Polymer labs and small compounders keep asking us for a laboratory twin-screw extruder line: granules and additives go in at one end, cooled and cut pellets come out at the other. They run trial batches at 3 to 12 kg/h, change recipe several times a week, and want to try other mixing sequences without buying whole new screws. Moisture and gas have to be drawn out of the melt under vacuum on the way. They ask for at least 500 rpm and 35 N m on each screw, melts up to 300 °C and 250 bar, hot from cold within an hour, and pellets 2.5 to 3.5 mm long.

It goes into rooms that already exist. Whatever we deliver has to pass a 900 mm door and stand in a goods lift 2.3 m deep. Set up, the line may be 4.5 m long and weigh 2.3 tonnes. People fill it standing on the floor, so nothing they fill may be higher than 1.7 m. The rooms have 380 V three-phase at 50 Hz, fused at 40 A, and cooling water on 12 mm hose. Students will use it, so openings must keep hands from moving parts to ISO 13857, and I want an emergency stop at both ends of the line.

We'd sell 40 a year, and I need the build cost under 40,000 euros. We're machine builders with our own machining and sheet-metal shop. There is no money for permanent moulds or press tools at that volume, and two fitters put each line together.

# The design

**What the brief asks of the machine**

The hard cases are full torque on one jammed screw, 250 bar at the die, a barrel that grows as it heats, and a 2.3 m lift. I size the melt path for 300 bar.

**1. Two cabinets for one lift**

One frame for extruder, cooling and cutting would be almost 4 m long and would not enter the lift. So the extruder stands on one cabinet, 1,740 × 490 mm, and the water trough, air knife and pelletizer on a second, 1,610 × 490 mm. In use the second is rolled up until the notch in its trough lies under the die.

Motor, gearbox and lantern take 1,044 mm, the barrel 868 and the die 110: 2,022 mm. Ten barrel segments instead of seven would add 372 mm and miss the lift.

**2. Screws that can be rearranged**

Both screws turn the same way, so their two-lobed profiles wipe each other. They are 21.7 mm in diameter on 18 mm centres, in 22 mm bores, which leaves 0.15 mm at the wall.

A solid screw would fix the mixing sequence. Each screw is therefore 35 elements on a hexagonal core: conveying elements, kneading blocks, and reverse elements that seal the melt ahead of each vent. The elements are hardened M2.

The core is the screw's weakest section. Its hexagon, 9.96 mm across flats, has a torsion modulus of 0.188 × 9.96³ = 186 mm³. At 44 N m that gives 237 N/mm². The inverter holds the motor to 110% of its rated torque, 40 N m, and a torque limiter lets go at 42 N m on the motor side, or 105 N m after the 2.5:1 reduction. If one core takes all of it, it sees 565 N/mm², or 565 × √3 = 980 as equivalent stress. Hardened 34CrNiMo6 yields at about 1,000 when cold and at less in a hot barrel, so the cores are of maraging steel 1.2709, aged after milling, which yields at about 1,900 cold.

**3. A gearbox for shafts 18 mm apart**

Two equal gears on the outputs would turn the screws against each other. Instead, the long output shaft drives a side shaft (22:44 teeth), and that drives the short output shaft (42:21). Two reversals and a ratio of 1:1 keep the screws in step.

Space sets the sizes. The last pinion's tip radius is 11.5 mm and the long shaft's waist beside it 6.25 mm, which leaves 0.25 mm. At 300 bar each screw pushes back with about 11 kN. The long shaft has room for an ordinary thrust roller bearing; the short one needs a four-stage tandem bearing only 20 mm across. Its life at that load has yet to be worked out.

A 5.5 kW four-pole motor gives 36.2 N m at 1,450 rpm: 36.2 × 2.5 / 2 = 45 N m a screw, about 43 after losses.

**4. A hot barrel on a cold cabinet**

Seven C45 segments of 124 mm carry pressed-in D2 liners with 6 mm walls. Three have ports, for feed, open vent and vacuum vent. Four M10 screws close each joint against 726 mm² × 30 N/mm² = 22 kN; their preload is not set yet.

Heated by 280 K the barrel grows 868 × 12×10⁻⁶ × 280 = 2.9 mm. It is fixed at the lantern and slides on a bronze jack near the die. Six supply tubes and all seven return tubes have loops that give way.

The heaters have 8.5 kW on the barrel and 1 kW on the die, which leaves 5 A of the 40 A supply beside the loaded drives. With 14 kW on the barrel it would be 6 A short.

**5. A die that swings open for cleaning**

The die hangs on two rear eye bolts; two front ones swing out. Tightened to 25 N m, each M10 pulls about 12.5 kN, together 50 kN. The melt pushes with 556 mm² × 30 N/mm² = 17 kN. With die and adapter off and the coupling pins in the lantern driven out, both screws draw out forwards.

**6. Feeding without a step**

The hopper stands over the lantern and a horizontal screw carries granules to the first port; the hopper's rim stands at 1,540 mm. One turn moves about 6.4 cm³, or 3.5 g at 0.55 kg/l. For 12 kg/h that is 57 rpm full, or 114 rpm half full; the 11:1 gear motor gives 127.

**7. Strands, water and a cutter**

Cutting at the die face under water would need a heated water loop and a dryer, which add cost. Three strands run under rollers in a folded trough, past an air knife, and into a rotor with 16 teeth. A 40 mm feed roll geared at 0.4 of rotor speed sets the length: 0.4 × π × 40 / 16 = 3.14 mm. Two eccentrics set the bed knife to 0.1 mm.

**Making 40 a year without moulds or press tools**

- Cabinets: laser-cut S235 plate and sawn tube, welded and painted. Tapped deck holes are machined.
- Guards, covers, trough, tank: laser-cut and folded sheet. The hopper is spun.
- Gear case: iron cast in full moulds, where it replaces a foam pattern, then line-bored with its halves dowelled together.
- Lantern and feed throat: sand-cast, with machined faces.
- Gearbox gears and shafts: turned, hobbed, case-hardened, ground.
- Screw elements: turned, broached, milled, hardened; meshing pairs are ground to length side by side.
- Liners: hardened, then wire-cut outside and inside in one set-up.
- Bought: motors, inverters, pumps, valves, bearings, heaters, instruments, castors.

**Order of assembly**

1. Weld and paint the cabinets; fit the castors.
2. Lay the timed gear train in the lower case, close it, and mount gearbox, motor, coupling and guard.
3. Add lantern, barrel segments and support.
4. Stack both screws 90° apart, grind the register shims until the flank gaps agree, and slide the pair in.
5. Fit die, heaters, vents, tank, water lines, covers and feeder.
6. Add pumps, switchgear and control box.
7. Mount trough, air knife and pelletizer; set the knife.
8. Wire, hang the panels, test earthing and trips, and retighten the barrel hot.

**Check against the brief**

- Speed and torque: met. 600 rpm at 52 Hz; about 43 N m a screw at rated motor speed, 580 rpm.
- Output of 3 to 12 kg/h: the feeder has the capacity; steadiness at the low end and strand cooling are to be tested.
- 300 °C and 250 bar: the forces are summed for 300 bar; before release the barrel screws need a tightening torque that still seals at 300 °C. A hot pressure test is to follow.
- Hot within an hour: to be tested. About 55 kg of steel and 18 kg of copper need 9.7 MJ, some 19 minutes at 8.5 kW before losses; die and adapter, about 8 kg on 1 kW, take some 20. Then comes a 30-minute soak.
- Other mixing sequences: met, by restacking the elements.
- Recipe changes: die and vacuum vent open for cleaning; the time a change takes is to be tested.
- Vacuum: pump, separator and sealed vent are provided; the level reached is to be tested.
- Pellet length: met by the gearing, 3.14 mm; slip is to be tested.
- Door and lift: met. The extruder is about 2.1 m long with its cable loops, and under 700 mm wide with the control box swung out; the second cabinet with its trough is 1.8 m long and narrower.
- Line length: met, 3.96 m.
- Filling height: met, 1.54 m.
- Mass: met. I allow 2,000 kg for floor and castors; the pieces add up to an estimated 1,050 kg with water and oil. Two of the 800 kg castors can carry the extruder on an uneven floor.
- 40 A supply: not shown yet. The sum is about 20 A during heat-up and 35 A with all drives loaded. The fullest phase feeds three barrel zones, 5.0 + 5.9 + 5.9 = 17 A, and 18 A of drives; 14 kW on the barrel would make that 28 + 18 = 46 A. The controls' 2 A hang on the phase with only two zones. That leaves 5 A for the inverters' harmonics; if their data sheets show more, line chokes must be added. Running current and steady zone temperatures are to be tested. The wiring list still runs a green-yellow core from the heater contactor to the breakers of zones 4 and 7, which have no earth terminal and could make it live; it must be struck out before a line is wired.
- Cooling water: met, 12 mm hose unions at the back.
- ISO 13857: the strand inlet is 10 mm wide and ends 44 mm before the nip, where 20 is asked; the hopper grid, with 36 mm meshes, lies over 300 mm above the screw, where 200 is. All other openings are to be gauged.
- Emergency stops: met, one on the console and one on the pelletizer.
- No permanent moulds or press tools: met; what stays on the shelf are patterns for two sand castings, core boxes for the feed throat, spinning formers and a louvre tool for the turret punch. Assembly by two fitters: to be tried on the first line.
- Cost: not costed; a priced parts list with shop hours has to show that it stays under 40,000 euros. Foam-pattern castings, folded sheet, standard motors and strand cutting serve it.

Weak spots: the last pinion is the most heavily loaded gear, at an estimated 1,025 N/mm² on its flanks, or 1,280 with all load factors, where its case-hardened steel endures about 1,500; it is ground with its lead corrected by 0.011 mm. The cores' maraging steel costs more than 34CrNiMo6, and a jam is still to be tested hot. The output shafts' splines, 11 mm at the root, have a torsion modulus of 261 mm³; if one takes the whole 105 N m, it sees 402 × √3 = 696 N/mm² as equivalent stress, and 20MnCr5 yields at about 735 under its hard case. With the limiter at 55 N m it would see 912, so the limiter must not be set above 42. Even there the 5% left must cover the limiter's scatter and the notch at the teeth, so this stays open: the shafts need a stronger steel, or inverter and limiter a lower setting. Screw elements must stay in their pairs. Changing screws means taking off die and adapter and driving out a pin on each screw.

design.py (build123d, millimetres) builds the pieces and their assembly, and ends with product, the parts list, where each made piece names the folder of its shop programs. Its other words: bodies: what moves as one, the first standing still; joins: how the copies of a body hold; joints: a tree, each at 0 in the pose drawn; stops: copies that meet at the end of a range; couples: gears, screws, belts and cables; springs: their two ends; cables: drawn only; order: each copy with the way it comes from, and how far; show: about six seconds of the product at work; yearly: how many are made in a year; spec: the ratings, loads, sizes and flows of such a product; drives: what moves each axis; tools: tool points with their payload; harnesses: wires and cables with their ends, holds and runs, cut to length; fills: oil, gas, sand, potting or vacuum in a vessel, not drawn; tolerances: datums, sizes and fits that matter, by piece. Part 1 of 11:

FILE: design.py
"""Laboratory twin-screw compounding line: extruder, water trough, air knife and strand pelletizer.

x runs with the material from the left end of the extruder's bed; y = 0 lies between the screws.
"""
from functools import cache
from math import acos, asin, atan2, copysign, cos, degrees, hypot, pi, radians, sin, sqrt, tan

from build123d import *


X, Y, Z = Vector(1, 0, 0), Vector(0, 1, 0), Vector(0, 0, 1)
O = (0, 0, 0)
CUT = Mode.SUBTRACT
BOTH = (-1, 1)

# Standard parts
CLEAR = {3: 3.4, 4: 4.5, 5: 5.5, 6: 6.6, 8: 9, 10: 11, 12: 13.5}  # ISO 273, medium
CAP_HEAD = {3: (5.5, 2.5), 4: (7, 3), 5: (8.5, 4), 6: (10, 5), 8: (13, 6), 10: (16, 8), 12: (18, 10)}  # ISO 4762: head, key
BUTTON_HEAD = {4: (7.6, 2.2, 2.5), 5: (9.5, 2.75, 3), 6: (10.5, 3.3, 4)}  # ISO 7380: head, height, key
KNURLED_HEAD = {5: (10, 20, 11.5, 4), 8: (16, 30, 18, 6)}  # DIN 464: collar, head, height, rim
HEXAGON = {4: (7, 2.8, 3.2), 5: (8, 3.5, 4.7), 6: (10, 4, 5.2), 8: (13, 5.3, 6.8), 10: (16, 6.4, 8.4), 12: (18, 7.5, 10.8)}  # flats, head, nut
G18, G14, G12, G34 = (9.73, 0.907, 8.8), (13.16, 1.337, 11.8), (20.96, 1.814, 19), (26.44, 1.814, 24.5)  # ISO 228: diameter, pitch, core
CIRCLIP, CIRCLIP_T, CIRCLIP_GROOVE = {15: 14.3, 20: 19, 25: 23.9}, 1.2, 1.3  # DIN 471: groove diameter by shaft
RELIEF, RELIEF_DEEP = 1.5, 0.3  # run-out of the grinding wheel at a shoulder
BUTTON_HOLE, BUTTON_NOTCH = 22.5, (3.2, 24.1)  # IEC 60947-5-1
PRESS, SEAT, LIGHT_SEAT = 0.02, 0.012, 0.011  # interference of press fits, and of m5 and k6 bearing seats
SLIP = 0.025  # play of a shaft where a bearing only passes over it
DOWEL_ZONE, DOWEL_SLIP = 0.025, 0.03  # position of dowel holes that are reamed apart, and the oversize of the reamer for those that slip over their dowels
PLATE_EDGE, SHEET_EDGE = 0.4, 0.3  # cut edges that a hand meets are broken by so much


# Places

def at(point, axis=Z, turn=0):
    """The place of a piece whose own z runs along axis. Its own x lies along y if the axis is x, else along x."""
    axis = Vector(axis).normalized()
    first = Y if abs(axis.X) > 0.999 else X
    return Plane(point, first - axis * first.dot(axis), axis).location * Rot(Z=turn)


def polar(radius, angle):
    return radius * cos(radians(angle)), radius * sin(radians(angle))


def circle_of(d, count, start=0):
    return [polar(d / 2, start + 360 * k / count) for k in range(count)]


def corners(a, b):
    return [(i * a / 2, j * b / 2) for i in BOTH for j in BOTH]


def about(size, middle=0):
    return middle - size / 2, middle + size / 2


def row(count, pitch, middle=0):
    return [middle + (k - (count - 1) / 2) * pitch for k in range(count)]


# Cabinets
WIDTH, FLOOR_Z = 490, 150
FRONT, BACK = -WIDTH / 2, WIDTH / 2
BED_L, STEP_X, HIGH_Z, LOW_Z = 1740, 855, 775, 670
DECK_T, FRONT_T, WALL_T, FLOOR_T = 10, 12, 4, 8  # top plate, door frame, sheet walls, tapped floor
CART_X, CART_L, CLAD_T = 2275, 1610, 1
CASTOR_PAD = 110, 106, 15
BED_FLOOR = CART_FLOOR = FLOOR_Z + CASTOR_PAD[2] + FLOOR_T
CART_TOP = LOW_Z - CLAD_T - DECK_T
CLAD_END, CLAD_IN = 5, 15
INSIDE_Y = FRONT + FRONT_T, BACK - WALL_T
MEMBER, HIGH_MEMBERS, LOW_MEMBERS = (35, 3), (150, 275, 520, 750), (1140, 1330, 1490, 1660)  # square tubes under motor, gearbox, manifold and barrel support
HIGH_MEMBER_Z, LOW_MEMBER_Z = (z - DECK_T - MEMBER[0] for z in (HIGH_Z, LOW_Z))
LEDGE, LEDGE_DOWN, LEDGE_PAST = (12, 10), 45, 40  # a drip ledge over each of the bed's panels

# Castors
CASTOR_Y, CASTOR_TRAIL, WHEEL_D, WHEEL_W = 180, 30, 100, 40
CASTOR_PLATE, CASTOR_HOLES, FORK_T, CASTOR_AXLE = (105, 85, 8), corners(80, 60), 7, 16
BED_CASTORS = [(x, s * CASTOR_Y) for x in (120, BED_L - 120) for s in BOTH]
CART_CASTORS = [(CART_X + x, s * CASTOR_Y) for x in (75, CART_L - 75) for s in BOTH]
CASTORS = list(zip(BED_CASTORS + CART_CASTORS, (180, 180, -20, 0, 85, 95, 0, 0)))

# Panels
PANEL_T, PANEL_PROUD, PANEL_GAP, SILL_GAP, TOP_GAP = 1.5, 3, 3, 4, 1.5
PANEL_DEEP = PANEL_PROUD + FRONT_T
PANEL_Z, PIVOT = 231, 9
PANEL_Y = FRONT - PANEL_PROUD
DRIVE_PANEL, WET_PANEL, CART_PANEL = (705, 456), (800, 354), (685, 354)
PANELS = [(430, *DRIVE_PANEL), (1267, *WET_PANEL), *[(CART_X + CART_L / 2 + s * 382, *CART_PANEL) for s in BOTH]]  # middle, width, height
LOUVRE, LOUVRE_PITCH, LOUVRE_COUNT = (80, 12, 5), 17, 13
DRIVE_LOUVRES, WET_LOUVRES, CART_LOUVRES = (174, 230), (194, 177), (174, 177)  # pitch of the columns, height of their middle
LATCH_IN, LATCH_DOWN, LATCH_BODY, LATCH_SCREWS = 48, 90, 16, (15, -71)
LATCH = 26, 96, 4
LATCH_KEY = -54  # switchgear, pumps and belt are reached only with a key
CAM_PLAY = 0.5  # for paint and the draw of the welds
CAM_AT, CAM_T, CAM_L = PANEL_PROUD + FRONT_T + CAM_PLAY, 3, LATCH_IN + PANEL_GAP + 7
LATCH_SLOT, LATCH_PILOT, PIVOT_SLOT = (CAM_L + LATCH_BODY, LATCH_BODY + 0.4), 2.3, (2 * PIVOT + 6.3, 6.3)
LATCHES = [((x + s * (w / 2 - LATCH_IN), PANEL_Y, PANEL_Z + h - LATCH_DOWN), s) for x, w, h in PANELS for s in BOTH]
PIVOTS = [((x + s * (w / 2 + PANEL_GAP), PANEL_Y + PIVOT, PANEL_Z + PIVOT), s) for x, w, h in PANELS for s in BOTH]
KEYPAD, KEYPAD_AT, DIAL_AT, PLATE_AT = (70, 90), (20, 252), (20, 160), (25, 84)
STOP_STRIP = 200, 5, 30

# Holes that each module asks of the cabinets. Floors, decks and backs: (diameter, depth, places); cross walls: (diameter, places).
BED_FLOOR_HOLES, BED_BACK_HOLES, BED_LEFT_HOLES, BULKHEAD_HOLES, HIGH_DECK_HOLES, LOW_DECK_HOLES = ([] for _ in range(6))
CART_FLOOR_HOLES, CART_BACK_HOLES, CART_LEFT_HOLES, CART_DECK_HOLES = ([] for _ in range(4))

# Main motor: IEC 132S feet and shaft
PAD_T, MOTOR_H, MOTOR_SHAFT, MOTOR_FOOT_T = 10, 132, (38, 80), 18
AXIS_Z = HIGH_Z + PAD_T + MOTOR_H
MOTOR_X, MOTOR_MID, MOTOR_REAR = 321, -159, -395
MOTOR_HOLES = [(MOTOR_MID + u, v) for u, v in corners(140, 216)]
MOTOR_KEY, MOTOR_LEAD, MOTOR_STUB = (38, 26, 76), (-125, -164, -59), 22

# Gears: module, teeth, teeth; lengths count from the case's rear face
SCREW_CENTRES = 18
REDUCTION, SPLIT, RETURN = (2, 20, 50), (1.5, 22, 44), (1, 21, 42)  # all flanks are ground after hardening
RETURN_ANGLE = 25  # at 43 N m a screw the last pinion's flanks bear 1025 N/mm2, and 1280 with all load factors
RETURN_LEAD, RETURN_CROWN = 0.011, 0.003  # its flanks are eased toward the screw by its wind-up at that torque, and crowned
LONG_Y, SHORT_Y = SCREW_CENTRES / 2, -SCREW_CENTRES / 2
INPUT_Y = LONG_Y + REDUCTION[0] * (REDUCTION[1] + REDUCTION[2]) / 2
SIDE_Y = LONG_Y - SPLIT[0] * (SPLIT[1] + SPLIT[2]) / 2
REDUCTION_AT, SPLIT_AT, RETURN_AT = (30, 62), (112, 140), (236, 280)
INPUT_TURN, SIDE_TURN, LOBE_TURN = 180 / REDUCTION[1], 180 / SPLIT[2], 90
SHORT_TURN = 180 + (180 - SIDE_TURN * RETURN[2]) / RETURN[1]
LONG_D, WAIST_D = 15, 12.5  # of the long shaft, beside the tandem bearing and beside the short shaft's pinion
B6206, B6205, THRUST = (30, 62, 16), (25, 52, 15), (25, 47, 15)  # bore, outside, width
NK25, NK20, NOSE_NEEDLE, HK14, TANDEM = (25, 33, 16), (20, 28, 16), (14, 20, 12), (14, 20, 16), (5, 20, 42)
INPUT_BEARINGS, LONG_NEEDLES, SIDE_NEEDLES, SHORT_NEEDLES = (0, 70), (71, 147), (76, 147, 218, 282), (218, 282)
THRUST_AT, TANDEM_AT, FLOAT = 90, 174, 0.2
INPUT_END, OUTPUT_END = -118, 378
SPLINE, SPLINE_L = (6, 11, 14, 3), 24  # ISO 14: count, root, outside, width
SPLINE_PLAY = 0.04, 0.1  # off the shaft's root, which centres the sleeve, and off the width of its teeth
INPUT_KEY, WHEEL_KEY, SIDE_KEY = (28, -115, -70), (25, 24, 60), (20, 113.5, 138.5)
WHEEL_HUB, SLEEVE_PIN, SLEEVE_PIN_AT = (B6205[2], 66), (2.5, 16), 6
SLEEVE_SLOT, SLEEVE_SLOT_AT = (3.2, 2.55), SLEEVE_PIN_AT - 0.25  # the screw's pin has 0.6 of room toward the gearbox and 0.1 away from it, so the butting shafts take all the thrust

# Gear case
GEAR_X, CASE_L, CASE_Y, CASE_TOP = 522, 316, (-96, 166), 100
ROOM_Y, ROOM_DOWN, ROOM_UP = (-77.5, 142), 112, 70
ROOMS, PASSAGE_Y, VAULT_X, VAULT_Z, ROOM_R = ((24, 68), (94, 146), (234, 282)), 50, (166, 214), 34, 6
CASE_BOLTS = [(x, y) for x in row(4, 92, CASE_L / 2) for y in (CASE_Y[0] + 11, CASE_Y[1] - 11)]
CASE_DOWELS = [(81, CASE_Y[0] + 12), (250, CASE_Y[1] - 12)]
REAMER_WAY = 11  # from the foot up to each dowel, whose hole is reamed through both halves as they are bolted together
CASE_FEET = [(x, y) for x in (81, 297) for y in (-60, 130)]
COVER_T, COVER_Y = 12, (-34, 126)
COVER_SCREWS = [(y, s * 38) for y in row(3, 70, sum(COVER_Y) / 2) for s in BOTH]
CASE_EYES = [(60, -30), (280, 95)]  # for M10 eye bolts; the lower half is lifted by its bolt holes
LEVEL_AT, BREATHER_AT, OIL_X, DRAIN_X, SUMP_Z = (-54, -22), (120, 110), 260, 190, -98
OIL_WAY, OIL_WAY_Z, OIL_WAY_END, OIL_JETS = 8.8, 84, 14, (sum(REDUCTION_AT) / 2, 100, 126, 192, 272)
OIL_RETURN_X, OIL_RETURN, OIL_FEED_D = 204, Vector(cos(radians(55)), 0, -sin(radians(55))), 3
OIL_SPOT = 8, 20  # a spot face gives the slanted drill of each return a square start
OIL_FEEDS = [(x, y) for y, places in ((INPUT_Y, (19, 90)), (LONG_Y, (78, 152)), (SIDE_Y, (84, 158, 223)), (SHORT_Y, (228, 290))) for x in places]
SEAL_PLATE, SEAL_NOSE, SEAL_T, SEAL_PLAY, SEAL_SCREWS, BORE_CAP_T = (70, 12), (43, 20), 3, 0.5, corners(32, 44), 7
SEAT_STEP = 2  # a line of needle bearings is bored through from an end face, so much under their size; the bar then goes in off centre and back-bores the seats
CASE_BORES = [  # diameter, y, from, length
    (B6206[1], INPUT_Y, INPUT_BEARINGS[0], B6206[2]), (B6206[1], INPUT_Y, INPUT_BEARINGS[1] - FLOAT, B6206[2] + 2 * FLOAT), (52, INPUT_Y, 0, ROOMS[1][0] + ROOM_R),
    (B6205[1], LONG_Y, 0, B6205[2]), (44, LONG_Y, 0, ROOMS[0][0] + ROOM_R), (NK25[1] - SEAT_STEP, LONG_Y, 0, LONG_NEEDLES[1] + NK25[2]), (28, LONG_Y, 0, TANDEM_AT - 3),
    *[(d, y, x, CASE_L - x) for d, y, x in ((17, LONG_Y, LONG_NEEDLES[1] + NK25[2]), (HK14[1] - SEAT_STEP, SHORT_Y, TANDEM_AT), (NK20[1] - SEAT_STEP, SIDE_Y, SIDE_NEEDLES[0] - 2),
                                            (NK20[1], SIDE_Y, CASE_L - BORE_CAP_T))],
    *[(bearing[1], y, x, bearing[2]) for bearing, y, places in ((NK25, LONG_Y, LONG_NEEDLES), (THRUST, LONG_Y, [THRUST_AT]), (NK20, SIDE_Y, SIDE_NEEDLES),
                                                                (TANDEM, SHORT_Y, [TANDEM_AT]), (HK14, SHORT_Y, SHORT_NEEDLES)) for x in places]]
SEAL_DOWEL, SEAL_DOWELS, LANTERN_DOWELS = (5, 14), [(0, s * 27) for s in BOTH], [(s * 40, -42) for s in BOTH]  # reamed in one set-up with the bores
HIGH_DECK_HOLES += [(CLEAR[12], DECK_T, [(GEAR_X + x, y) for x, y in CASE_FEET]), (10, DECK_T, [(MOTOR_X + x, INPUT_Y + y) for x, y in MOTOR_HOLES])]

# Coupling and guard
HUB_D, JAW_FLOOR, HUB_SCREW_Z, MOTOR_HUB, INPUT_HUB = 95, 9.5, 43, (66, 56), (54, 50)  # jaw coupling size 42
JAWS, JAW_L, SPIDER, SPIDER_TOOTH = 4, 20, (46, 58, 22), 16
LIMITER = [(HUB_D, 16), (90, 17), (100, 31), (84, 38)]  # jaw flange, housing and spring nut; it lets go at 42 N m, just over the inverter's limit of 40, as one output spline bears no more in a jam
GUARD_X, GUARD_W, GUARD_H, GUARD_R, GUARD_T, GUARD_SCREW = (325, 457), 128, 214, 36, 2, (398, 14)
GUARD_SLOT, SHUTTER = B6206[0] + 6, (60, 6)  # the end plate drops over the input shaft, and a plate on the deck shuts its slot
SHIELD_BORE, SHIELD_GAP = 104, 1  # a plate on the deck closes the guard's other end round the motor's nose

# Lantern
LANTERN_X, LANTERN_L, LANTERN_W, LANTERN_H = GEAR_X + CASE_L, 132, 104, 124
LANTERN_WINDOW, LANTERN_BOLTS, PACKING = ((22, 104), 72), corners(36, 100), (48, 30, 12)
LANTERN_COVER, LANTERN_SCREWS = (4, 127), [(13, 0), (116, 52), (116, -46)]

# Screws: two-lobed self-wiping elements on a hexagon
SCREW_D, SCREW_GAP, BORE_D, CORE_FLATS, JOURNAL_D = 21.7, 0.3, 22, 10, 17
CORE_R, CORE_CORNERS, CORE_PLAY = 0.8, 11.1, 0.04  # the hardened bores have round corners, which the shaft's corners clear
SHIM_T, CORE_SHORT = 3, 1.5  # the shim behind each stack is ground at assembly, to between 2.2 and 3.8, until the screws are in register within 0.02
FLANK_R = SCREW_CENTRES - SCREW_GAP
ROOT_D, LOBE_LAND = 2 * FLANK_R - SCREW_D, 45 - degrees(acos(FLANK_R / SCREW_D))  # half the angle of a tip or a root
ELEMENT_L = {"Long element": 32, "Short element": 22, "Kneading block": 22, "Neutral block": 22, "Reverse element": 11}
MIXING = 3 * ["Short element"] + 2 * ["Kneading block"] + ["Neutral block", "Reverse element"]
SEQUENCE = 4 * ["Long element"] + MIXING + 3 * ["Long element"] + MIXING + 5 * ["Long element"] + 9 * ["Short element"]
TWIST = {"Long element": 360, "Short element": 360, "Reverse element": -180}
DISCS, DISC_T, STAGGER = 5, 4, {"Kneading block": 45, "Neutral block": 90}
SCREWS = (LONG_Y, 0), (SHORT_Y, LOBE_TURN)

# Barrel; lengths count from a segment's rear face
BARREL_X, SEGMENT_L, SEGMENTS = LANTERN_X + LANTERN_L, 124, 7
BARREL_L = SEGMENTS * SEGMENT_L
ZONES = [BARREL_X + k * SEGMENT_L for k in range(SEGMENTS)]
OPEN_ZONES, PROBE_ZONE = (0, 2, 4), 3  # feed, open vent, vacuum
FLANGE, FLANGE_T, BODY_D, LINER = 104, 20, 96, (52, 34)
STACK_Z, STACK_PLAY, SENSOR_Z = 30, 1, BODY_D / 2 - 2  # the floor of the pocket in which a stack stands, and the thermocouple's flat
FLANGE_BOLTS, FLANGE_DOWELS, DOWEL_L = corners(80, 80), [(s * 42, 0) for s in BOTH], 16
WATER_Y, WATER_Z, WATER_X, WATER_D, CROSS_D, PLUG_THREAD = 27, 21, 12, 6.8, 5, (8, 1)
WATER_PLUGS = [*[((0, y, z), -X) for y, z in corners(2 * WATER_Y, 2 * WATER_Z)], ((WATER_X, FLANGE / 2, WATER_Z), Y),
               *[((SEGMENT_L - WATER_X, s * WATER_Y, FLANGE / 2), Z) for s in BOTH]]
PORT, PORT_SCREWS, STACK, GASKET_T, SENSOR_X = (40, 30), corners(50, 36), (60, 46), 1, 26
GRILLE_T, GRILLE_SLOT, GRILLE_SLOTS = 2, 6, row(4, 9)  # a grille keeps fingers out of the open vent
VENT_EDGE, VENT_NOSE_Z, VENT_PLAY = -2, 10, 0.3  # a vent's nose covers the screw that runs upward, which would push melt into it
HEATER_L, HEATER_D, HEATER_X, HEATER_SPLIT, JACK_NOTCH = 72, 124, 67, 4, (30, 20)  # half shells, bored to the barrel
HEATER_WATTS = {"Barrel heater": 650, "Port heater": 550}  # on 103 and 85 cm2 of barrel: 6.4 W/cm2, and 9.5 kW with the die's, which the supply bears beside the drives
HEATER_KINDS = ["Port heater" if k in OPEN_ZONES else "Barrel heater" for k in range(SEGMENTS)]
HEATER_SCREWS, HEATER_LEAD = row(2, 44, HEATER_X), (0, 46, -48)

# Barrel covers, their rails, and the support
COVER_W, COVER_LOW, COVER_EAVE, COVER_RIDGE, COVER_TOP, COVER_SHEET, COVER_GAP = 156, -75, 66, 92, 97, 1, 3
LINING_T, LINING_IN, LINING_Z = 8, 3, (COVER_LOW + 20, COVER_EAVE - 4)  # insulation between the heaters and the handles
HANDLE_L, HANDLE_OUT, HANDLE_Z = 100, 20, 4
HANDLES = [BARREL_X + k * SEGMENT_L for k in (0.5, 2, 3.5, 4.5, 5.5, 6.5)]
LININGS = [[Pos(x, y, AXIS_Z) for y in about(COVER_W - 2 * COVER_SHEET - LINING_T)] for x in HANDLES]
LONG_LININGS = LININGS.pop(1)
RAIL_T, RAIL_SCREW_Y, BEARER_X, BEARER_SCREWS = 2, 86, 956, (-34, 34)
RAIL_Z, RAIL_L = AXIS_Z + COVER_LOW - RAIL_T, BARREL_X + BARREL_L - BEARER_X + 6
SUPPORT_X, SUPPORT_HEAD, SUPPORT_FOOT, SUPPORT_SCREWS = 1660, (80, 190, 25), (120, 120, 12), corners(90, 90)
JACK_TOP, JACK_NOSE = AXIS_Z - BODY_D / 2 - RAIL_Z, 16
LEAD_WAY, LEAD_WAY_AT = 22, (-3, 46)  # in the head, for the lead of the heater above it
LOW_DECK_HOLES += [(8, DECK_T, [(SUPPORT_X + u, v) for u, v in SUPPORT_SCREWS])]

# Vacuum vent
CHAMBER_X, CHAMBER_Z, CHAMBER_H, CHAMBER_SINK, CROSS_AT = ZONES[OPEN_ZONES[2]] + SEGMENT_L / 2, AXIS_Z + COVER_TOP + GASKET_T, 57, 12, (60, 47)
CHAMBER, VENT_LID_T, VENT_SEAL_T, VENT_LID_SCREWS = ((-32, 40), about(60)), 10, 2, about(48)  # the lid comes off by hand, to clean the vent
VENT_LID = Pos(CHAMBER_X, 0, CHAMBER_Z + CHAMBER_H + VENT_SEAL_T)
CROSS = Vector(CHAMBER_X + CROSS_AT[0], 0, CHAMBER_Z + CROSS_AT[1])
VACUUM_Y, VACUUM_TUBE, VACUUM_BEND, VACUUM_END = 115, (10, 1), 25, 550
VACUUM_PATH = [(0, 26, 0), (0, VACUUM_Y, 0), (0, VACUUM_Y, VACUUM_END - CROSS.Z)]
COCK_PLUG, COCK_STEM, COCK_BORE, COCK_H = 11, 8, 5, 16
LOW_DECK_HOLES += [(26, DECK_T, [(CROSS.X, VACUUM_Y)])]

# Die; lengths count from the barrel's end
DIE_X, ADAPTER_L, DIE_END, DIE_NOSE, DIE_H = BARREL_X + BARREL_L, 44, 96, 110, 80
BREAKER, SCREEN, MELT_D, STRANDS, STRAND_D, MELT_PORT_X = (38, 8), (26, 0.6), 24, row(3, 11), 3, 24
BREAKER_PIN, BREAKER_PIN_Z = (3, 8), 16
SEAL_PROUD = 0.5  # the breaker plate stands out of the adapter, so that the swing bolts squeeze only its rim, which seals the melt
UNF12, MELT_SEAT = (12.7, 1.27, 11.5), 30  # 1/2-20 UNF sensor port, and the depth of its 45 degree seat
# Two eye bolts on each side draw the die square onto the seal, crosswise to 25 N m: 50 kN against the melt's 17. The front pair swing out; the rear pair are its hinge.
LUG_Y, LUG_OUT, LUG_X, LUG_GAP, SWING_PIN_X, SWING_Z, DIE_EAR = 68, 82, (12, 42), 16, 27, (-24, 24), (46, 64)
LUG_H, LUG_FEET = (DIE_H - LUG_GAP) / 2, (-DIE_H / 2, LUG_GAP / 2)
LUG_HEEL = LUG_Y + DIE_EAR[0] - SWING_PIN_X  # the open die rests on it
PIN_KEEPERS = [Vector(SWING_PIN_X, s * LUG_Y, z) for s in BOTH for z in about(70)]  # a set screw keeps each pin in the hot adapter
DIE_HEATER_X, DIE_HEATER_SCREWS = 72, (-26, 26)
DIE_SENSOR_X, SENSOR_STEM, SENSOR_BLOCK_X, SENSOR_BLOCK = 86, (6, 30), 1803, (24, 16, 16)
TERMINAL_AT, TERMINAL_Y, TERMINAL_D, TERMINAL_SCREWS = (52, 90), (-45, 135), 56, [(10, s * 18) for s in BOTH]
TERMINAL_ROOM, TERMINAL_GLANDS = (48, 78, 52), [Vector(TERMINAL_AT[0] + TERMINAL_D / 2 + 4, y, TERMINAL_AT[1]) for y in (118, 92)]

# Feeder
FEED_Z, FEEDER_TOP, FEEDER_PLATE_T, FEEDER_PLATE_X, FEEDER_PLATE_W = 1116, 1036, 10, (640, 966), 132
FEEDER_SPACERS = [(x, s * 48) for x in (690, 742) for s in BOTH]
FEEDER_LEGS = [(x, s * 36) for x in (852, 954) for s in BOTH]
REDUCER_X, REDUCER_BOLTS, FEED_SHAFT = 746, [(x, s * 56) for x in (-72, -22) for s in BOTH], (14, 28)
FEED_MOTOR_KEY, FEED_KEY, FEED_COUPLING = (14, 8, 26), (14, 2, 20), (44, 24)
HOPPER_X, THROAT, THROAT_TOP, THROAT_FLANGE, THROAT_WALL, THROAT_BOSS = 871, (118, 104), 1225, (150, 136, 10), 10, 12
THROAT_BOLTS, HOPPER_BOLTS = corners(84, 118), corners(130, 116)
FEED_D, FEED_CORE, FEED_PITCH, FEED_FLIGHT, FEED_TURNS, FEED_BORE = 26, 14, 20, 3, 10, 28
FEED_BUSH_BORE = FEED_CORE + 0.2  # it closes by 0.1 when the bush is pressed in
FEED_X, FEED_LEAD = REDUCER_X + FEED_SHAFT[1] + 1, (-180, -76, 68)
FLIGHT_AT = HOPPER_X - THROAT[0] / 2 + THROAT_WALL + 1 - FEED_X
FLIGHT_ENDS, FLIGHT_STUMP = (FLIGHT_AT, FLIGHT_AT + FEED_TURNS * FEED_PITCH), 0.1  # the cutter that trims them stays so far off the core
TUBE_X, HEAD_X, HEAD_L, HEAD_W = HOPPER_X + THROAT[0] / 2 - 3, 1006, 44, 100
TUBE_FLANGE_T, HEAD_FLANGE, TUBE_SCREWS, HEAD_SCREWS = 6, (124, 10), corners(52, 52), circle_of(76, 3, 90)
TUBE_D, TUBE_L = 34, HEAD_X - HEAD_FLANGE[1] - TUBE_X - TUBE_FLANGE_T
NECK_D, HOPPER_D, CONE_Z, HOPPER_TOP, HOPPER_T, HOPPER_FLANGE_T, LID_H = 128, 256, (1248, 1458), 1540, 1.5, 5, 26
HOPPER_OUTLET, HOPPER_LID_T = 116, 1
GRID_Z, GRID_T, GRID_MESH, GRID_BAR = 1475, 2, 36, 5  # a grid keeps hands from the feed screw
THROAT_FOOT, CAST_STOCK, DRAFT = 8, 3, 1.2

# Barrel cooling
WATER_PORT_Z, FITTING_H, SOCKET, WATER_TUBE, WATER_BEND = AXIS_Z - FLANGE / 2, 16, 10, (8, 1), 16
SUPPLY_X, SUPPLY_Y, SUPPLY_Z, SUPPLY_BOX = (1027, 1890), -140, 707, (60, 20, 2)
VALVE_Y, VALVE_Z, VALVE_H, CROSSING_Z, COIL_LEAD = -132, 748, 50, 829, (-33, -30, 48)
LOOP_Y, LOOP_W, LOOP_DROP = -103, 48, 105  # a loop in each supply tube takes up the barrel's growth: 195 N/mm2 at 2.5
VALVES = [SUPPLY_X[0] + 20] + [x + WATER_X for x in ZONES[1:]]  # the feed zone has a hand valve
RETURN_X, RETURN_Y, RETURN_Z, RETURN_TUBE = (925, 1750), -76, 803, (22, 1.5)
RISER_X, RISER_Y, SADDLES, SADDLE_SCREWS, STRAP_T = 1292, -200, (1170, 1666), about(80), 4
RISER_NIPPLE_H = 6
UNION_Y = SUPPLY_Y - SUPPLY_BOX[0] / 2 - RISER_NIPPLE_H
SUPPLY_MID, NIPPLE_H = SUPPLY_Z + SUPPLY_BOX[1] / 2, VALVE_Z - SUPPLY_Z - SUPPLY_BOX[1]
HAND_VALVES = [at((VALVES[0], VALVE_Y, VALVE_Z)), at((SUPPLY_X[1] + 2 + NIPPLE_H, SUPPLY_Y, SUPPLY_MID), X, -90)]
LEVER_TURNS = 90, 0, 0, 90, 0
RETURN_LOOP_Y, RETURN_DROP = -25, 88  # a loop in each return tube takes up the barrel's growth against the cold manifold
RETURN_PATH = [(0, WATER_Y, WATER_PORT_Z - FITTING_H + SOCKET - RETURN_Z), (0, WATER_Y, -RETURN_DROP), (0, RETURN_LOOP_Y, -RETURN_DROP), (0, RETURN_LOOP_Y, 0), (0, RETURN_Y + 6, 0)]
UNDER_DECK = LOW_MEMBER_Z - 30
COLLARS = {"Riser collar": (15.5, 56, 3), "Down pipe collar": (21.3, 56, 3), "Vacuum pipe collar": (9.7, 38, 3)}  # they seal the deck round its pipes
LOW_DECK_HOLES += [(6, DECK_T, [(x, SUPPLY_Y + y) for x in SADDLES for y in SADDLE_SCREWS]), (32, DECK_T, [(RETURN_X[0] - 16, RETURN_Y), (RISER_X, RISER_Y - 7)])]

# Services in the bed
TANK_AT, TANK, TANK_T, TANK_FOOT, TANK_SCREWS = (1010, 20), (270, 340, 280), 2, (30, 392, 4), corners(200, 366)
TANK_Z, TANK_OUTLET, TANK_GLASS, TANK_DRAIN = BED_FLOOR + TANK_FOOT[2], (-50, -TANK[1] / 2, 45), (55, -TANK[1] / 2, 245), (50, 130)
TANK_SOCKET, SUCTION_HOSE, SUCTION_BORE, SUCTION_ELBOW = (34, 17), 25, 19, (40, 0, 26)  # 1.2 m/s at 20 l/min
SUCTION_TAIL = SUCTION_BORE - 4  # bore of the inserts in the hose's ends
TANK_DRAIN_AT = TANK_AT[0] + TANK_DRAIN[0], TANK_AT[1] + TANK_DRAIN[1]
TANK_ELBOW = Pos(*TANK_AT, TANK_Z) * at(TANK_OUTLET, -Y) * Pos(Z=TANK_SOCKET[1])
SUCTION = (TANK_ELBOW * Pos(SUCTION_ELBOW)).position
DOWN_PIPE = TANK_Z + TANK[2] / 2, RETURN_Z - 16  # it ends 110 under the water, which quenches the steam; the lid slides up it for filling
SIPHON_BREAK = 2, TANK[2] / 2 - 12  # a hole under the lid keeps collapsing steam from drawing water up into the barrel
WATER_HOSE, OIL_HOSE, ELBOW_H, ELBOW_OUT, TAIL_L = 12, 15, 20, 26, 28
PUMP_SIZES = (140, 130, 60, 0, WATER_HOSE, True), (124, 80, 50, 76, OIL_HOSE), (140, 150, 110)  # motor, head, depth of the head, filter bowl, hose, flooded inlet
PUMPS, PUMP_SCREWS = [(1250, 10), (1410, 10), (1575, 10)], corners(120, 160)  # water, oil, vacuum
PUMP_LEAD = -24, -20, 196
PUMP_INLET = Vector(-SUCTION_ELBOW[0], SUCTION.Y - PUMPS[0][1], SUCTION.Z - BED_FLOOR)  # level with the tank's outlet, so that the pump stays flooded
EXCHANGER_AT, SEPARATOR_AT, WALL_SCREWS = (1330, 498), (CROSS.X, 498), corners(110, 130)[1:3]
EXCHANGER_PORTS, EXCHANGER_DEEP, SEPARATOR_OUT = corners(172, 42), 62, (0, 28, 170)
STANDOFF_H = 21  # tapped bosses, welded to the back wall, carry the exchanger, the separator and the switchgear
MOUNT_Y = BACK - WALL_T - STANDOFF_H
BED_FLOOR_HOLES += [(8, FLOOR_T, [(x + u, y + v) for x, y in PUMPS for u, v in PUMP_SCREWS] + [(TANK_AT[0] + u, TANK_AT[1] + v) for u, v in TANK_SCREWS])]
BED_FLOOR_HOLES += [(50, FLOOR_T, [TANK_DRAIN_AT])]

# Control box, turned on its post
POST_AT, POST_D, POST_WALL, POST_FLANGE, POST_SCREWS = (346, -158), 60, 8, (98, 10), circle_of(80, 4, 45)
BOX_Z, BOX_TURN, BOX_SWING, BOX_W, BOX_Y, BOX_H, BOX_T = 1240, 24, (-24, 46), 386, (-80, 125), 285, 2
SPIGOT, SPIGOT_FLANGE, SPIGOT_SCREWS, SPIGOT_GROOVE = 70, (90, 6), circle_of(74, 4, 45), -40
SPIGOT_D, SPIGOT_BORE, STOP_PLAY = POST_D - 2 * POST_WALL - 0.3, 30, 0.5
SPIGOT_STOP = SPIGOT_D, SPIGOT_GROOVE, 8, 3.5, *[90 - BOX_TURN - angle for angle in BOX_SWING[::-1]]  # shaft, place, screw, depth, angles
SWIVEL_CLAMP = -60  # a knurled screw at the back of the post locks the box, so that its buttons can be pushed
DOUBLER_W, DOUBLER_IN, DOUBLER_T = 300, 10, 4  # it spreads the spigot's moment over the box's floor
BOX = at((*POST_AT, BOX_Z), Z, BOX_TURN)
FACE = BOX * at((0, BOX_Y[0], 0), -Y)
CONSOLE, CONSOLE_Z = (350, 253), 18
DESK = FACE * Pos(0, CONSOLE_Z)
LOCK_D, LOCK_FLATS, LOCK_BARREL, LOCK_SQUARE, LOCK_CAM, KEEPER_T = 12, 10.6, 8, 5.5, (22, 14, 2), 6
LOCK_HEAD, LOCK_GRIP = (15, 2.5), PANEL_DEEP + KEEPER_T + CAM_PLAY
HATCH, HATCH_AT, HATCH_LAP = (140, 170), (95, 165), 15  # in the box's back
HATCH_SCREWS = corners(*[size + HATCH_LAP for size in HATCH])
HATCH_COVER = BOX * at((HATCH_AT[0], BOX_Y[1], HATCH_AT[1]), Y)
METER, METER_CUTOUT, METER_PITCH, METER_ROWS, BUTTON_ROW, LOCK_Y = 48, 45.4, 54, (201, 133), 47, 240  # IEC 61554
METERS = [(x, METER_ROWS[0]) for x in row(6, METER_PITCH)] + [(x, METER_ROWS[1]) for x in row(6, METER_PITCH)[:0:-1]]  # eight temperatures; melt, screw speed and load, feed speed
BUTTONS = [(x, BUTTON_ROW) for x in row(7, 46)]  # buzzer, stop, five selectors
LEGENDS = [(x, y - 35) for x, y in METERS] + [(x, y - 24) for x, y in BUTTONS]
TAGS = [(x, y - 50) for x, y in METERS[-2:]]  # under the two speed setters
HIGH_DECK_HOLES += [(6, DECK_T, [(POST_AT[0] + u, POST_AT[1] + v) for u, v in POST_SCREWS]), (44, DECK_T, [POST_AT])]

# Switchgear on its plate in the bed
GEAR_PLATE, GEAR_PLATE_AT, PLATE_SCREWS = (680, 430, 3), (430, 457), corners(650, 400)
SWITCHGEAR = at((GEAR_PLATE_AT[0], MOUNT_Y - GEAR_PLATE[2], GEAR_PLATE_AT[1]), -Y)
STANDOFFS = [(x + u, BACK - WALL_T, z + v) for (x, z), pattern in ((GEAR_PLATE_AT, PLATE_SCREWS), (EXCHANGER_AT, WALL_SCREWS), (SEPARATOR_AT, WALL_SCREWS)) for u, v in pattern]
DIN_L, UPRIGHT_L, DIN_X, DUCT, WIDE_DUCT, DUCT_PITCH, ENTRY_Z = 520, 360, -45, (40, 60), (80, 60), 20, 30  # IEC 60715 35 x 7.5
DUCT_BARB, DUCT_EXIT = (0.6, 3), 50  # the covers leave the ducts' left ends open for the bundles that leave the plate
GEAR_RAILS = [(Pos(DIN_X, y), DIN_L) for y in row(2, -190)] + [(Pos(310) * Rot(Z=90), UPRIGHT_L)]
GEAR_DUCTS = [(Pos(DIN_X, y), DIN_L) for y in row(3, -190)] + [(Pos(236) * Rot(Z=90), UPRIGHT_L)]
MAIN_INVERTER, SMALL_INVERTER, INVERTER_LUG = (140, 240, 170), (80, 130, 120), 4
INVERTERS = [((-140, 540), MAIN_INVERTER), ((0, 485), SMALL_INVERTER)]  # on the left end
UNIT_SIZES = {
    "Control breaker": (18, 84, 70), "Main breaker": (54, 84, 70), "Drive breaker": (54, 84, 70), "Motor breaker": (45, 90, 76), "Power contactor": (55, 88, 100),
    "Heater breaker": (18, 84, 70), "Power supply": (40, 90, 100), "Safety relay": (22.5, 98, 112), "Contactor": (45, 78, 86),
    "Thermal cut-out": (36, 98, 112), "Solid state relay": (22.5, 96, 116), "Terminal strip": (58, 48, 46)}
CART_RAIL_AT = 3270, 510
CART_RAIL = at((CART_RAIL_AT[0], BACK - WALL_T, CART_RAIL_AT[1]), -Y)
DRIP_HOOD, DRIP_HOOD_L, DRIP_HOOD_T = [(-30, 0), (84, 0), (72, 165), (55, 165)], UPRIGHT_L + 4, 2  # up from the rail, out from the wall: a roof with a drip edge over the cart's switchgear
RAILS = {  # the place of each rail, and the units along it
    "DIN rail-1": (SWITCHGEAR * GEAR_RAILS[0][0], ["Control breaker", "Main breaker", "Drive breaker", *4 * ["Motor breaker"], "Power contactor", *8 * ["Heater breaker"]]),
    "DIN rail-2": (SWITCHGEAR * GEAR_RAILS[1][0], ["Power supply", "Safety relay", "Power contactor", *3 * ["Contactor"], "Thermal cut-out", *8 * ["Solid state relay"]]),
    "Short rail-1": (SWITCHGEAR * GEAR_RAILS[2][0], 6 * ["Terminal strip"]),
    "Short rail-2": (CART_RAIL * Pos(Z=DRIP_HOOD_T), ["Terminal strip", "Motor breaker", "Contactor", "Safety relay", "Contactor"])}
UNITS = {}  # copy: place, size, rail
for rail, (rail_place, names) in RAILS.items():
    pitches = [UNIT_SIZES[name][0] + (5 if name == "Solid state relay" else 0.4) for name in names]
    for k, name in enumerate(names):
        UNITS[f"{name}-{1 + sum(copy.startswith(name) for copy in UNITS)}"] = rail_place * Pos(sum(pitches[:k]) + (pitches[k] - sum(pitches)) / 2), UNIT_SIZES[name], rail
ISOLATOR_AT, ISOLATOR_SCREWS, FAN_AT, FAN_SCREWS = (100, 680), corners(58, 58), (-60, 270), corners(105, 105)  # on the left end
ISOLATOR_BODY, FAN_HUB = (54, 85), (44, 40)
BED_LEFT_HOLES += [(4, [(y, z + v) for (y, z), size in INVERTERS for v in about(size[1] + 14)])]
CART_BACK_HOLES += [(4, WALL_T, [(x, CART_RAIL_AT[1]) for x in about(UPRIGHT_L - 20, CART_RAIL_AT[0])])]
BED_LEFT_HOLES += [(116, [FAN_AT]), (56, [ISOLATOR_AT]), (4, [(FAN_AT[0] + u, FAN_AT[1] + v) for u, v in FAN_SCREWS] + [(ISOLATOR_AT[0] + u, ISOLATOR_AT[1] + v) for u, v in ISOLATOR_SCREWS])]

# Water trough
TROUGH_X, TROUGH_L, TROUGH_W, TROUGH_H, TROUGH_RIM, TROUGH_T = 2095, 1040, 216, 156, 18, 1.5
TROUGH_FOOT, TROUGH_FEET, TROUGH_SCREW_Y = (30, 262, 4), (2330, 2890), 121
TROUGH_Z, RIM_L, WATER_LEVEL = LOW_Z + TROUGH_FOOT[2], 945, 120
RIM_Z = TROUGH_Z + TROUGH_H
TROUGH_DRAIN, OVERFLOW, OVERFLOW_DROP, TROUGH_INLET = (30, -43), (30, 35), 62, (860, 60)
HAND_VALVES += [at((TROUGH_X + TROUGH_DRAIN[0], TROUGH_DRAIN[1], TROUGH_Z - NIPPLE_H), -Z), at((TROUGH_X + TROUGH_INLET[0], TROUGH_W / 2 + NIPPLE_H, TROUGH_Z + TROUGH_INLET[1]), Y)]
HAND_VALVES += [at((*TANK_DRAIN_AT, TANK_Z - NIPPLE_H), -Z)]
ROLLER, AXLE_D, ROLLERS = (50, 150), 10, [(2640, 730), (2900, 730), (3070, 806)]  # the strands pass under the dip roller and two of these, and over the last
BAYONET, INLET_NOTCH = (17, 4), (80, WATER_LEVEL + 10)  # in use the cart is rolled up until the notch lies under the die
AXLE_HALF = TROUGH_W / 2 - TROUGH_T - 0.5
DIP_AT, DIP_ARM, DIP_LEAN, DIP_SWING, DIP_SHAFT, DIP_LEVER = (2394, RIM_Z - 24), 84, 21, 60, 16, (-86, 200)
LEVER_D, LEVER_RUN_OUT = 10, 3
DIP = at((DIP_AT[0], 0, DIP_AT[1]), -Y, DIP_LEAN)
DIP_BLOCK, CLAMP_BOSS, STOP_BOSS = (48, 14, 14), (5, 14), (8, 20)  # length, thickness, depth under the shaft; screw, height over it
DIP_BLOCK_Y, DIP_SCREWS, DIP_ARM_Y = TROUGH_W / 2 - TROUGH_T - DIP_BLOCK[1] / 2, about(34), ROLLER[1] / 2 + 0.5
DIP_STOP = DIP_SHAFT, DIP_BLOCK_Y, STOP_BOSS[0], 4.5, 90 - DIP_LEAN - DIP_SWING, 90 - DIP_LEAN

# Air knife, its hoses and its blower
KNIFE_X, KNIFE_SECTION = 3105, [(-60, 20), (30, 46), (30, 84), (-4, 84), (-60, 56)]  # from the rim
KNIFE_KNEE = -15  # from here the floor rises with the strands, 10 over them
KNIFE_INLET, KNIFE_SCREWS, AIR_D, HOSE_BORE, HOSE_D = 52, [(-50, -12), (18, -12)], 34, 33.9, 42
AIR_BORE, KNIFE_STUB, HEADER_STUB, KNIFE_END_T, LUG_T = AIR_D - 3, 22, 50, 2, 4
HEADER_STRAP_T, STUB_COLLAR = 12, (AIR_D - 1, 56, 3)  # the collars seal the wet deck round the header's stubs, and the hoses' ends lap over them
AIR_SLOT, AIR_SLOT_X, BLOWER_LEAD = (180, 2), -26, (51, 0, 226)
HOSE_AT, HEADER, BLOWER_AT, BLOWER_SCREWS = (3160, 200), (50, 2), (3330, 30), corners(120, 200)
STRAP_Y, HEADER_SCREWS, BLOWER_OUT, CART_INVERTER_AT = -60, about(90), 482, (3500, 500)
CART_DECK_HOLES += [(6, DECK_T, [(x, s * TROUGH_SCREW_Y) for x in TROUGH_FEET for s in BOTH]), (AIR_D + 2, DECK_T, [(HOSE_AT[0], s * HOSE_AT[1]) for s in BOTH])]
CART_FLOOR_HOLES += [(8, FLOOR_T, [(BLOWER_AT[0] + u, BLOWER_AT[1] + v) for u, v in BLOWER_SCREWS])]

# Pelletizer; places count from the rotor's axis, in the plane of the strands
ROTOR_X, ROTOR_Z = 3712, 1035
CUTTER = Pos(ROTOR_X, 0, ROTOR_Z)
HOOD_X, HOOD_Y, HOOD_Z, HOOD_T, HOOD_CORNER = (-170, 81), (-75, 190), (-130, 110), 2, (30, -58)
PEDESTAL_X, PEDESTAL_Y, PEDESTAL_T, PEDESTAL_PLATE, PEDESTAL_RETURN = (-170, 96), (57, 188), 4, 12, 40
FOOT_X, FOOT_Y, FOOT_BOLTS = (-170, 140), (36, 214), [(-140, 201), (120, 56), (120, 196), (-140, 46)]
FOOT_Z = LOW_Z + PEDESTAL_PLATE - ROTOR_Z
ROTOR_D, ROTOR_W, ROTOR_TEETH, KNIFE_GAP = 100, 70, 16, 0.1
GULLET, ROTOR_RAKE, ROTOR_LAND, ROTOR_SKEW = 76, 4, 1.5, 5  # degrees
ROTOR_TIP = 90 - GULLET - ROTOR_RAKE  # the edge and the heel of the tooth before, from the normal of the gullet's floor
ROTOR_HEEL = ROTOR_TIP + 360 / ROTOR_TEETH - ROTOR_LAND
GULLETS = [Rot(Z=360 * k / ROTOR_TEETH) * Rot(X=ROTOR_SKEW) * Rot(Z=ROTOR_HEEL) for k in range(ROTOR_TEETH)]
CHAMBER_W, CHEEK_T, FRONT_CHEEK_Z, CHEEK_BOLTS = 76, 22, -52, (-140, -70, 0)
ROLL_D, ROLL_Z, ROLL_GEARS, GEAR_AT = 40, -21, (1.5, 36, 90), (64, 80)
ROLL_X = -sqrt((ROLL_GEARS[0] * (ROLL_GEARS[1] + ROLL_GEARS[2]) / 2) ** 2 - ROLL_Z ** 2)
MESH_TURN = -degrees(atan2(-ROLL_Z, -ROLL_X))
ROLL_TURN = MESH_TURN + 180 + 180 / ROLL_GEARS[2]
B6204, B6002, B6000 = (20, 47, 14), (15, 32, 9), (10, 26, 8)
PINION_KEY, PULLEY_KEY, ROLL_KEY, CUTTER_MOTOR_KEY = (20, 65, 79), (19, 117, 142), (15, 65, 79), (19, 9, 34)
ROCKER_AT, ROCKER_WEB, ROCKER_TOP, ROCKER_LIFT, TOP_ROLL_W = (-52, 65), (44, 54), 13, 14, 55
CHIN = Vector(ROLL_X + 20, 0, ROCKER_WEB[0]), Vector(ROCKER_AT[0] + 11, 0, ROCKER_AT[1] - 11)  # the rocker's slanted underside, which carries the wiper
CHIN_WAY = (CHIN[1] - CHIN[0]).normalized()
WIPER_FLANGE, WIPER_GAP, WIPER_ANGLE, WIPER_HEEL = (13, 29), 0.3, -43, 9
WIPER_SCREWS = [CHIN[0] + CHIN_WAY * 22 + Y * y for y in about(32)]
ROLL_SPRING, PULLEY_HUB, PULLEY_SCREW_Z = (1.7, 16, 10, 62), (40, 30), 11.5  # wire, outside, active coils, free length
SPRING_X, BRIDGE_Z, LIFT_LEVER = -95, 86, (90, 112, 16)  # y, length, lean
BALL, LEVER_SLOT = (36, 34), (28, 11)  # the slot is too narrow for a finger
LEVER_WAY, LIFT_ROD = Vector(polar(1, -90 - LIFT_LEVER[2])), (20, LIFT_LEVER[1], 12)
CARRIER_X, KNIFE_Z, KNIFE_BOLTS = (-71, -53), (-8, -2), (-26, 26)
SETTING_X, KEY_WAY, WIPER_TONGUE = -64.5, 9, 22  # screwdriver and key reach the knife from above, through the rocker and past the wiper
ECCENTRIC, ECCENTRIC_PIN, THROW, ECCENTRIC_Y = (8, 10), 5, 1, about(32)  # two eccentrics set the knife to the rotor before its screws are tightened
ECCENTRIC_D, DRIVER_SLOT = ECCENTRIC[0] - 0.05, 1.6
KNIFE_EDGE = -sqrt((ROTOR_D / 2 + KNIFE_GAP) ** 2 - KNIFE_Z[1] ** 2)
BLADE = [(-76, KNIFE_Z[1] - 1.5), (-70, KNIFE_Z[1]), (KNIFE_EDGE, KNIFE_Z[1]), (KNIFE_EDGE - 3.5, KNIFE_Z[0]), (-72, KNIFE_Z[0])]
TIE_X, TIE_Z, KNOB_AT = (52, 81), 96, (67, 20)
KNOB_STUD, KNOB_PIN, KNOB_HOLE, KNOB_CUP = 6, (3, 12), 14, (18, 2)
BAR_SCREWS = [*[(sum(CARRIER_X) / 2, z) for z in (-26, -44)], (SPRING_X - 12, BRIDGE_Z + 7), (SPRING_X + 12, BRIDGE_Z + 7), (59, TIE_Z + 7), (74, TIE_Z + 7)]
BAR_DOWEL, BAR_DOWELS = SEAL_DOWEL, [*[(sum(CARRIER_X) / 2 + 2, z) for z in (-14, -35)], (SPRING_X, BRIDGE_Z + 7)]  # they keep cheeks and knife in line
CUTTER_STOP = PEDESTAL_X[1], 100, -200  # the second emergency stop, on the pedestal's right side
GUIDE, GUIDE_SCREWS = (70, 12), circle_of(52, 3, 90)
GUIDE_THROAT, GUIDE_L = 10, 36  # no finger passes it, and it ends 44 before the nip (ISO 13857 asks 20)
INFEED_SCREWS, FRONT_SCREWS, CHUTE_SCREWS, HINGES = [(s * 49, z) for s in BOTH for z in (-36, 92)], [(-80, 71), (40, -30)], [(-22, -76), (2, -108)], (-120, 30)
INFEED_BOLT, TOP_TONGUE = (18, HOOD_Z[0] + PEDESTAL_PLATE / 2), 24  # holds the infeed plate's lower edge to a tongue of the pedestal's top

CHUTE, CHUTE_DEEP, LID_T, LID_EDGE = ((-68, -57), (85, -265)), 45, 4, 40
CHUTE_RUN = Vector(CHUTE[1][0] - CHUTE[0][0], 0, CHUTE[1][1] - CHUTE[0][1])
CHUTE_FRAME = Plane((CHUTE[0][0], 0, CHUTE[0][1]), Y, CHUTE_RUN)
CHUTE_NOTCH, DRIP_SLOTS = (-17, 12), row(3, 24, -105)
CHUTE_CLEAR, CHUTE_COVER, CHUTE_BAR_L = 40, (118, 255), 30  # cover and bar leave two mouths under 40 square, over 200 from the rotor
LID_SWITCH, SWITCH_X, SWITCH_Z, SWITCH_SCREWS = (36, 13), -10, 87, about(22)
BELT_Y, BELT_SLOT, PULLEYS, CUTTER_MOTOR_Z, CUTTER_MOTOR_Y = 130, (150, 40), (126, 63), 300, 108  # SPZ
CUTTER_MOTOR_HOLES = [(u, v - 100) for u, v in corners(125, 100)]  # IEC 80 feet
CUTTER_LEAD, CART_INVERTER = (-58, -70, 98), at((CART_INVERTER_AT[0], BACK - WALL_T, CART_INVERTER_AT[1]), -Y)
BRAKE_LEAD = Vector(CUTTER_LEAD) + Y * 24
SHELF_Z, SHELF_T, SHELF_STUDS = CUTTER_MOTOR_Z - 80, 10, [(u, v - 100) for u, v in corners(200, 150)]
CART_DECK_HOLES += [(8, DECK_T, [(ROTOR_X + x, y) for x, y in FOOT_BOLTS])]
CART_FLOOR_HOLES += [(10, FLOOR_T, [(ROTOR_X + x, CUTTER_MOTOR_Y + y) for x, y in SHELF_STUDS])]
CART_BACK_HOLES += [(4, WALL_T, [(CART_INVERTER_AT[0], CART_INVERTER_AT[1] + s * (SMALL_INVERTER[1] / 2 + 7)) for s in BOTH])]

# Cable entries and passages
SMALL_GLAND, GLAND, SUPPLY_GLAND = (16, 19, 6.4), (20, 24, 10.1), (32, 36, 18.5)  # thread, flats, cable
GLAND_THREAD, GLAND_H, HEATER_GLAND, HOSE_GLAND = 8, 22, (*SMALL_GLAND[:2], 5.8), (25, 29, OIL_HOSE + 0.1)
MOTOR_GLAND_AT, FEED_GLAND_AT, CART_GLAND_AT = (MOTOR_X + MOTOR_LEAD[0], INPUT_Y + MOTOR_LEAD[1]), (680, -120), (-60, 425)
SUPPLY_GLAND_AT, PLANT_WATER = (58, 300), [(x, 400) for x in row(2, 170, 1425)]  # in the bed's back
WALL_SOCKET = 22, 30  # G1/4, welded through the back wall
HIGH_DECK_HOLES += [(GLAND[0], DECK_T, [MOTOR_GLAND_AT]), (SMALL_GLAND[0], DECK_T, [FEED_GLAND_AT])]
OIL_GLANDS = [(x, CASE_Y[1] + ELBOW_H) for x in row(2, 60, 940)]
LOW_DECK_HOLES += [(HOSE_GLAND[0], DECK_T, OIL_GLANDS)]
LINK_GLANDS, DECK_DUCT, LOOM_HOLE, LID_CABLE_AT, LID_CABLE_HOLE = [(1670, 596), (2330, 610)], Pos(1420, 176, LOW_Z), (1040, 176), (55, 74), 16
BUSH_D, BUSH_L, BULKHEAD_WAYS = 50, 14, [(y, 570) for y in (-20, 70)]  # motor cables, barrel loom; the bushes are packed with duct sealant
UPSTAND = 76, 4, 16  # keeps spilt water from the loom's hole
BUSHES = [at((STEP_X, *way), X) for way in BULKHEAD_WAYS] + [at((*LOOM_HOLE, LOW_Z))]
LOW_DECK_HOLES += [(BUSH_D, DECK_T, [LOOM_HOLE]), (4, DECK_T, [(x, DECK_DUCT.position.Y) for x in about(DIN_L - 20, DECK_DUCT.position.X)])]
BULKHEAD_HOLES += [(BUSH_D, BULKHEAD_WAYS)]
BED_BACK_HOLES += [(GLAND[0], WALL_T, LINK_GLANDS[:1])]
CART_BACK_HOLES += [(GLAND[0], WALL_T, LINK_GLANDS[1:])]
CART_DECK_HOLES += [(LID_CABLE_HOLE, DECK_T, [(ROTOR_X + LID_CABLE_AT[0], LID_CABLE_AT[1])])]
BED_BACK_HOLES += [(SUPPLY_GLAND[0], WALL_T, [SUPPLY_GLAND_AT]), (WALL_SOCKET[0] + 0.3, WALL_T, PLANT_WATER)]
CART_LEFT_HOLES += [(GLAND[0], [CART_GLAND_AT])]

# Interlock board, earth studs and tie mounts
BOARD, BOARD_SCREWS, BOARD_STUD = (100, 70, 1.6), corners(91, 61), 10
BOX_BACK, KEYPAD_FACE = BOX_Y[1] - BOX_T, at((PANELS[3][0], PANEL_Y, PANEL_Z), -Y)
INTERLOCK = BOX * at((-66, BOX_BACK - BOARD_STUD, 213), -Y)
EARTH_SEAT, EARTH_LUGS, TIE_H, FINE_PITCH, SENSOR_PITCH = 2, 1.6, 7, 2.2, 1.6
EARTH_WASHER = 5.3, 10, 0.6  # DIN 6798 A
EARTH_STACK = EARTH_LUGS + EARTH_WASHER[2]
EARTHS = {"bed": at((WALL_T, 160, 560), X), "box": BOX * at((-150, BOX_BACK, 170), -Y),
          "console": DESK * at((-130, 112, -PANEL_T), -Z)}
PANEL_STUD, STRAP_SCREW = (85, 45), (225, -195)  # along from a panel's middle
EARTHS |= {f"panel {k}": at((x + PANEL_STUD[0], PANEL_Y + PANEL_T, PANEL_Z + PANEL_STUD[1]), Y) for k, (x, _, _) in enumerate(PANELS, 1)}
FLOOR_EARTHS = [(x + STRAP_SCREW[0], STRAP_SCREW[1], BED_FLOOR if x < BED_L else CART_FLOOR) for x, _, _ in PANELS]
BED_FLOOR_HOLES += [(5, FLOOR_T, [place[:2] for place in FLOOR_EARTHS[:2]])]
CART_FLOOR_HOLES += [(5, FLOOR_T, [place[:2] for place in FLOOR_EARTHS[2:]])]
CART_EARTH_AT = 3400, 440
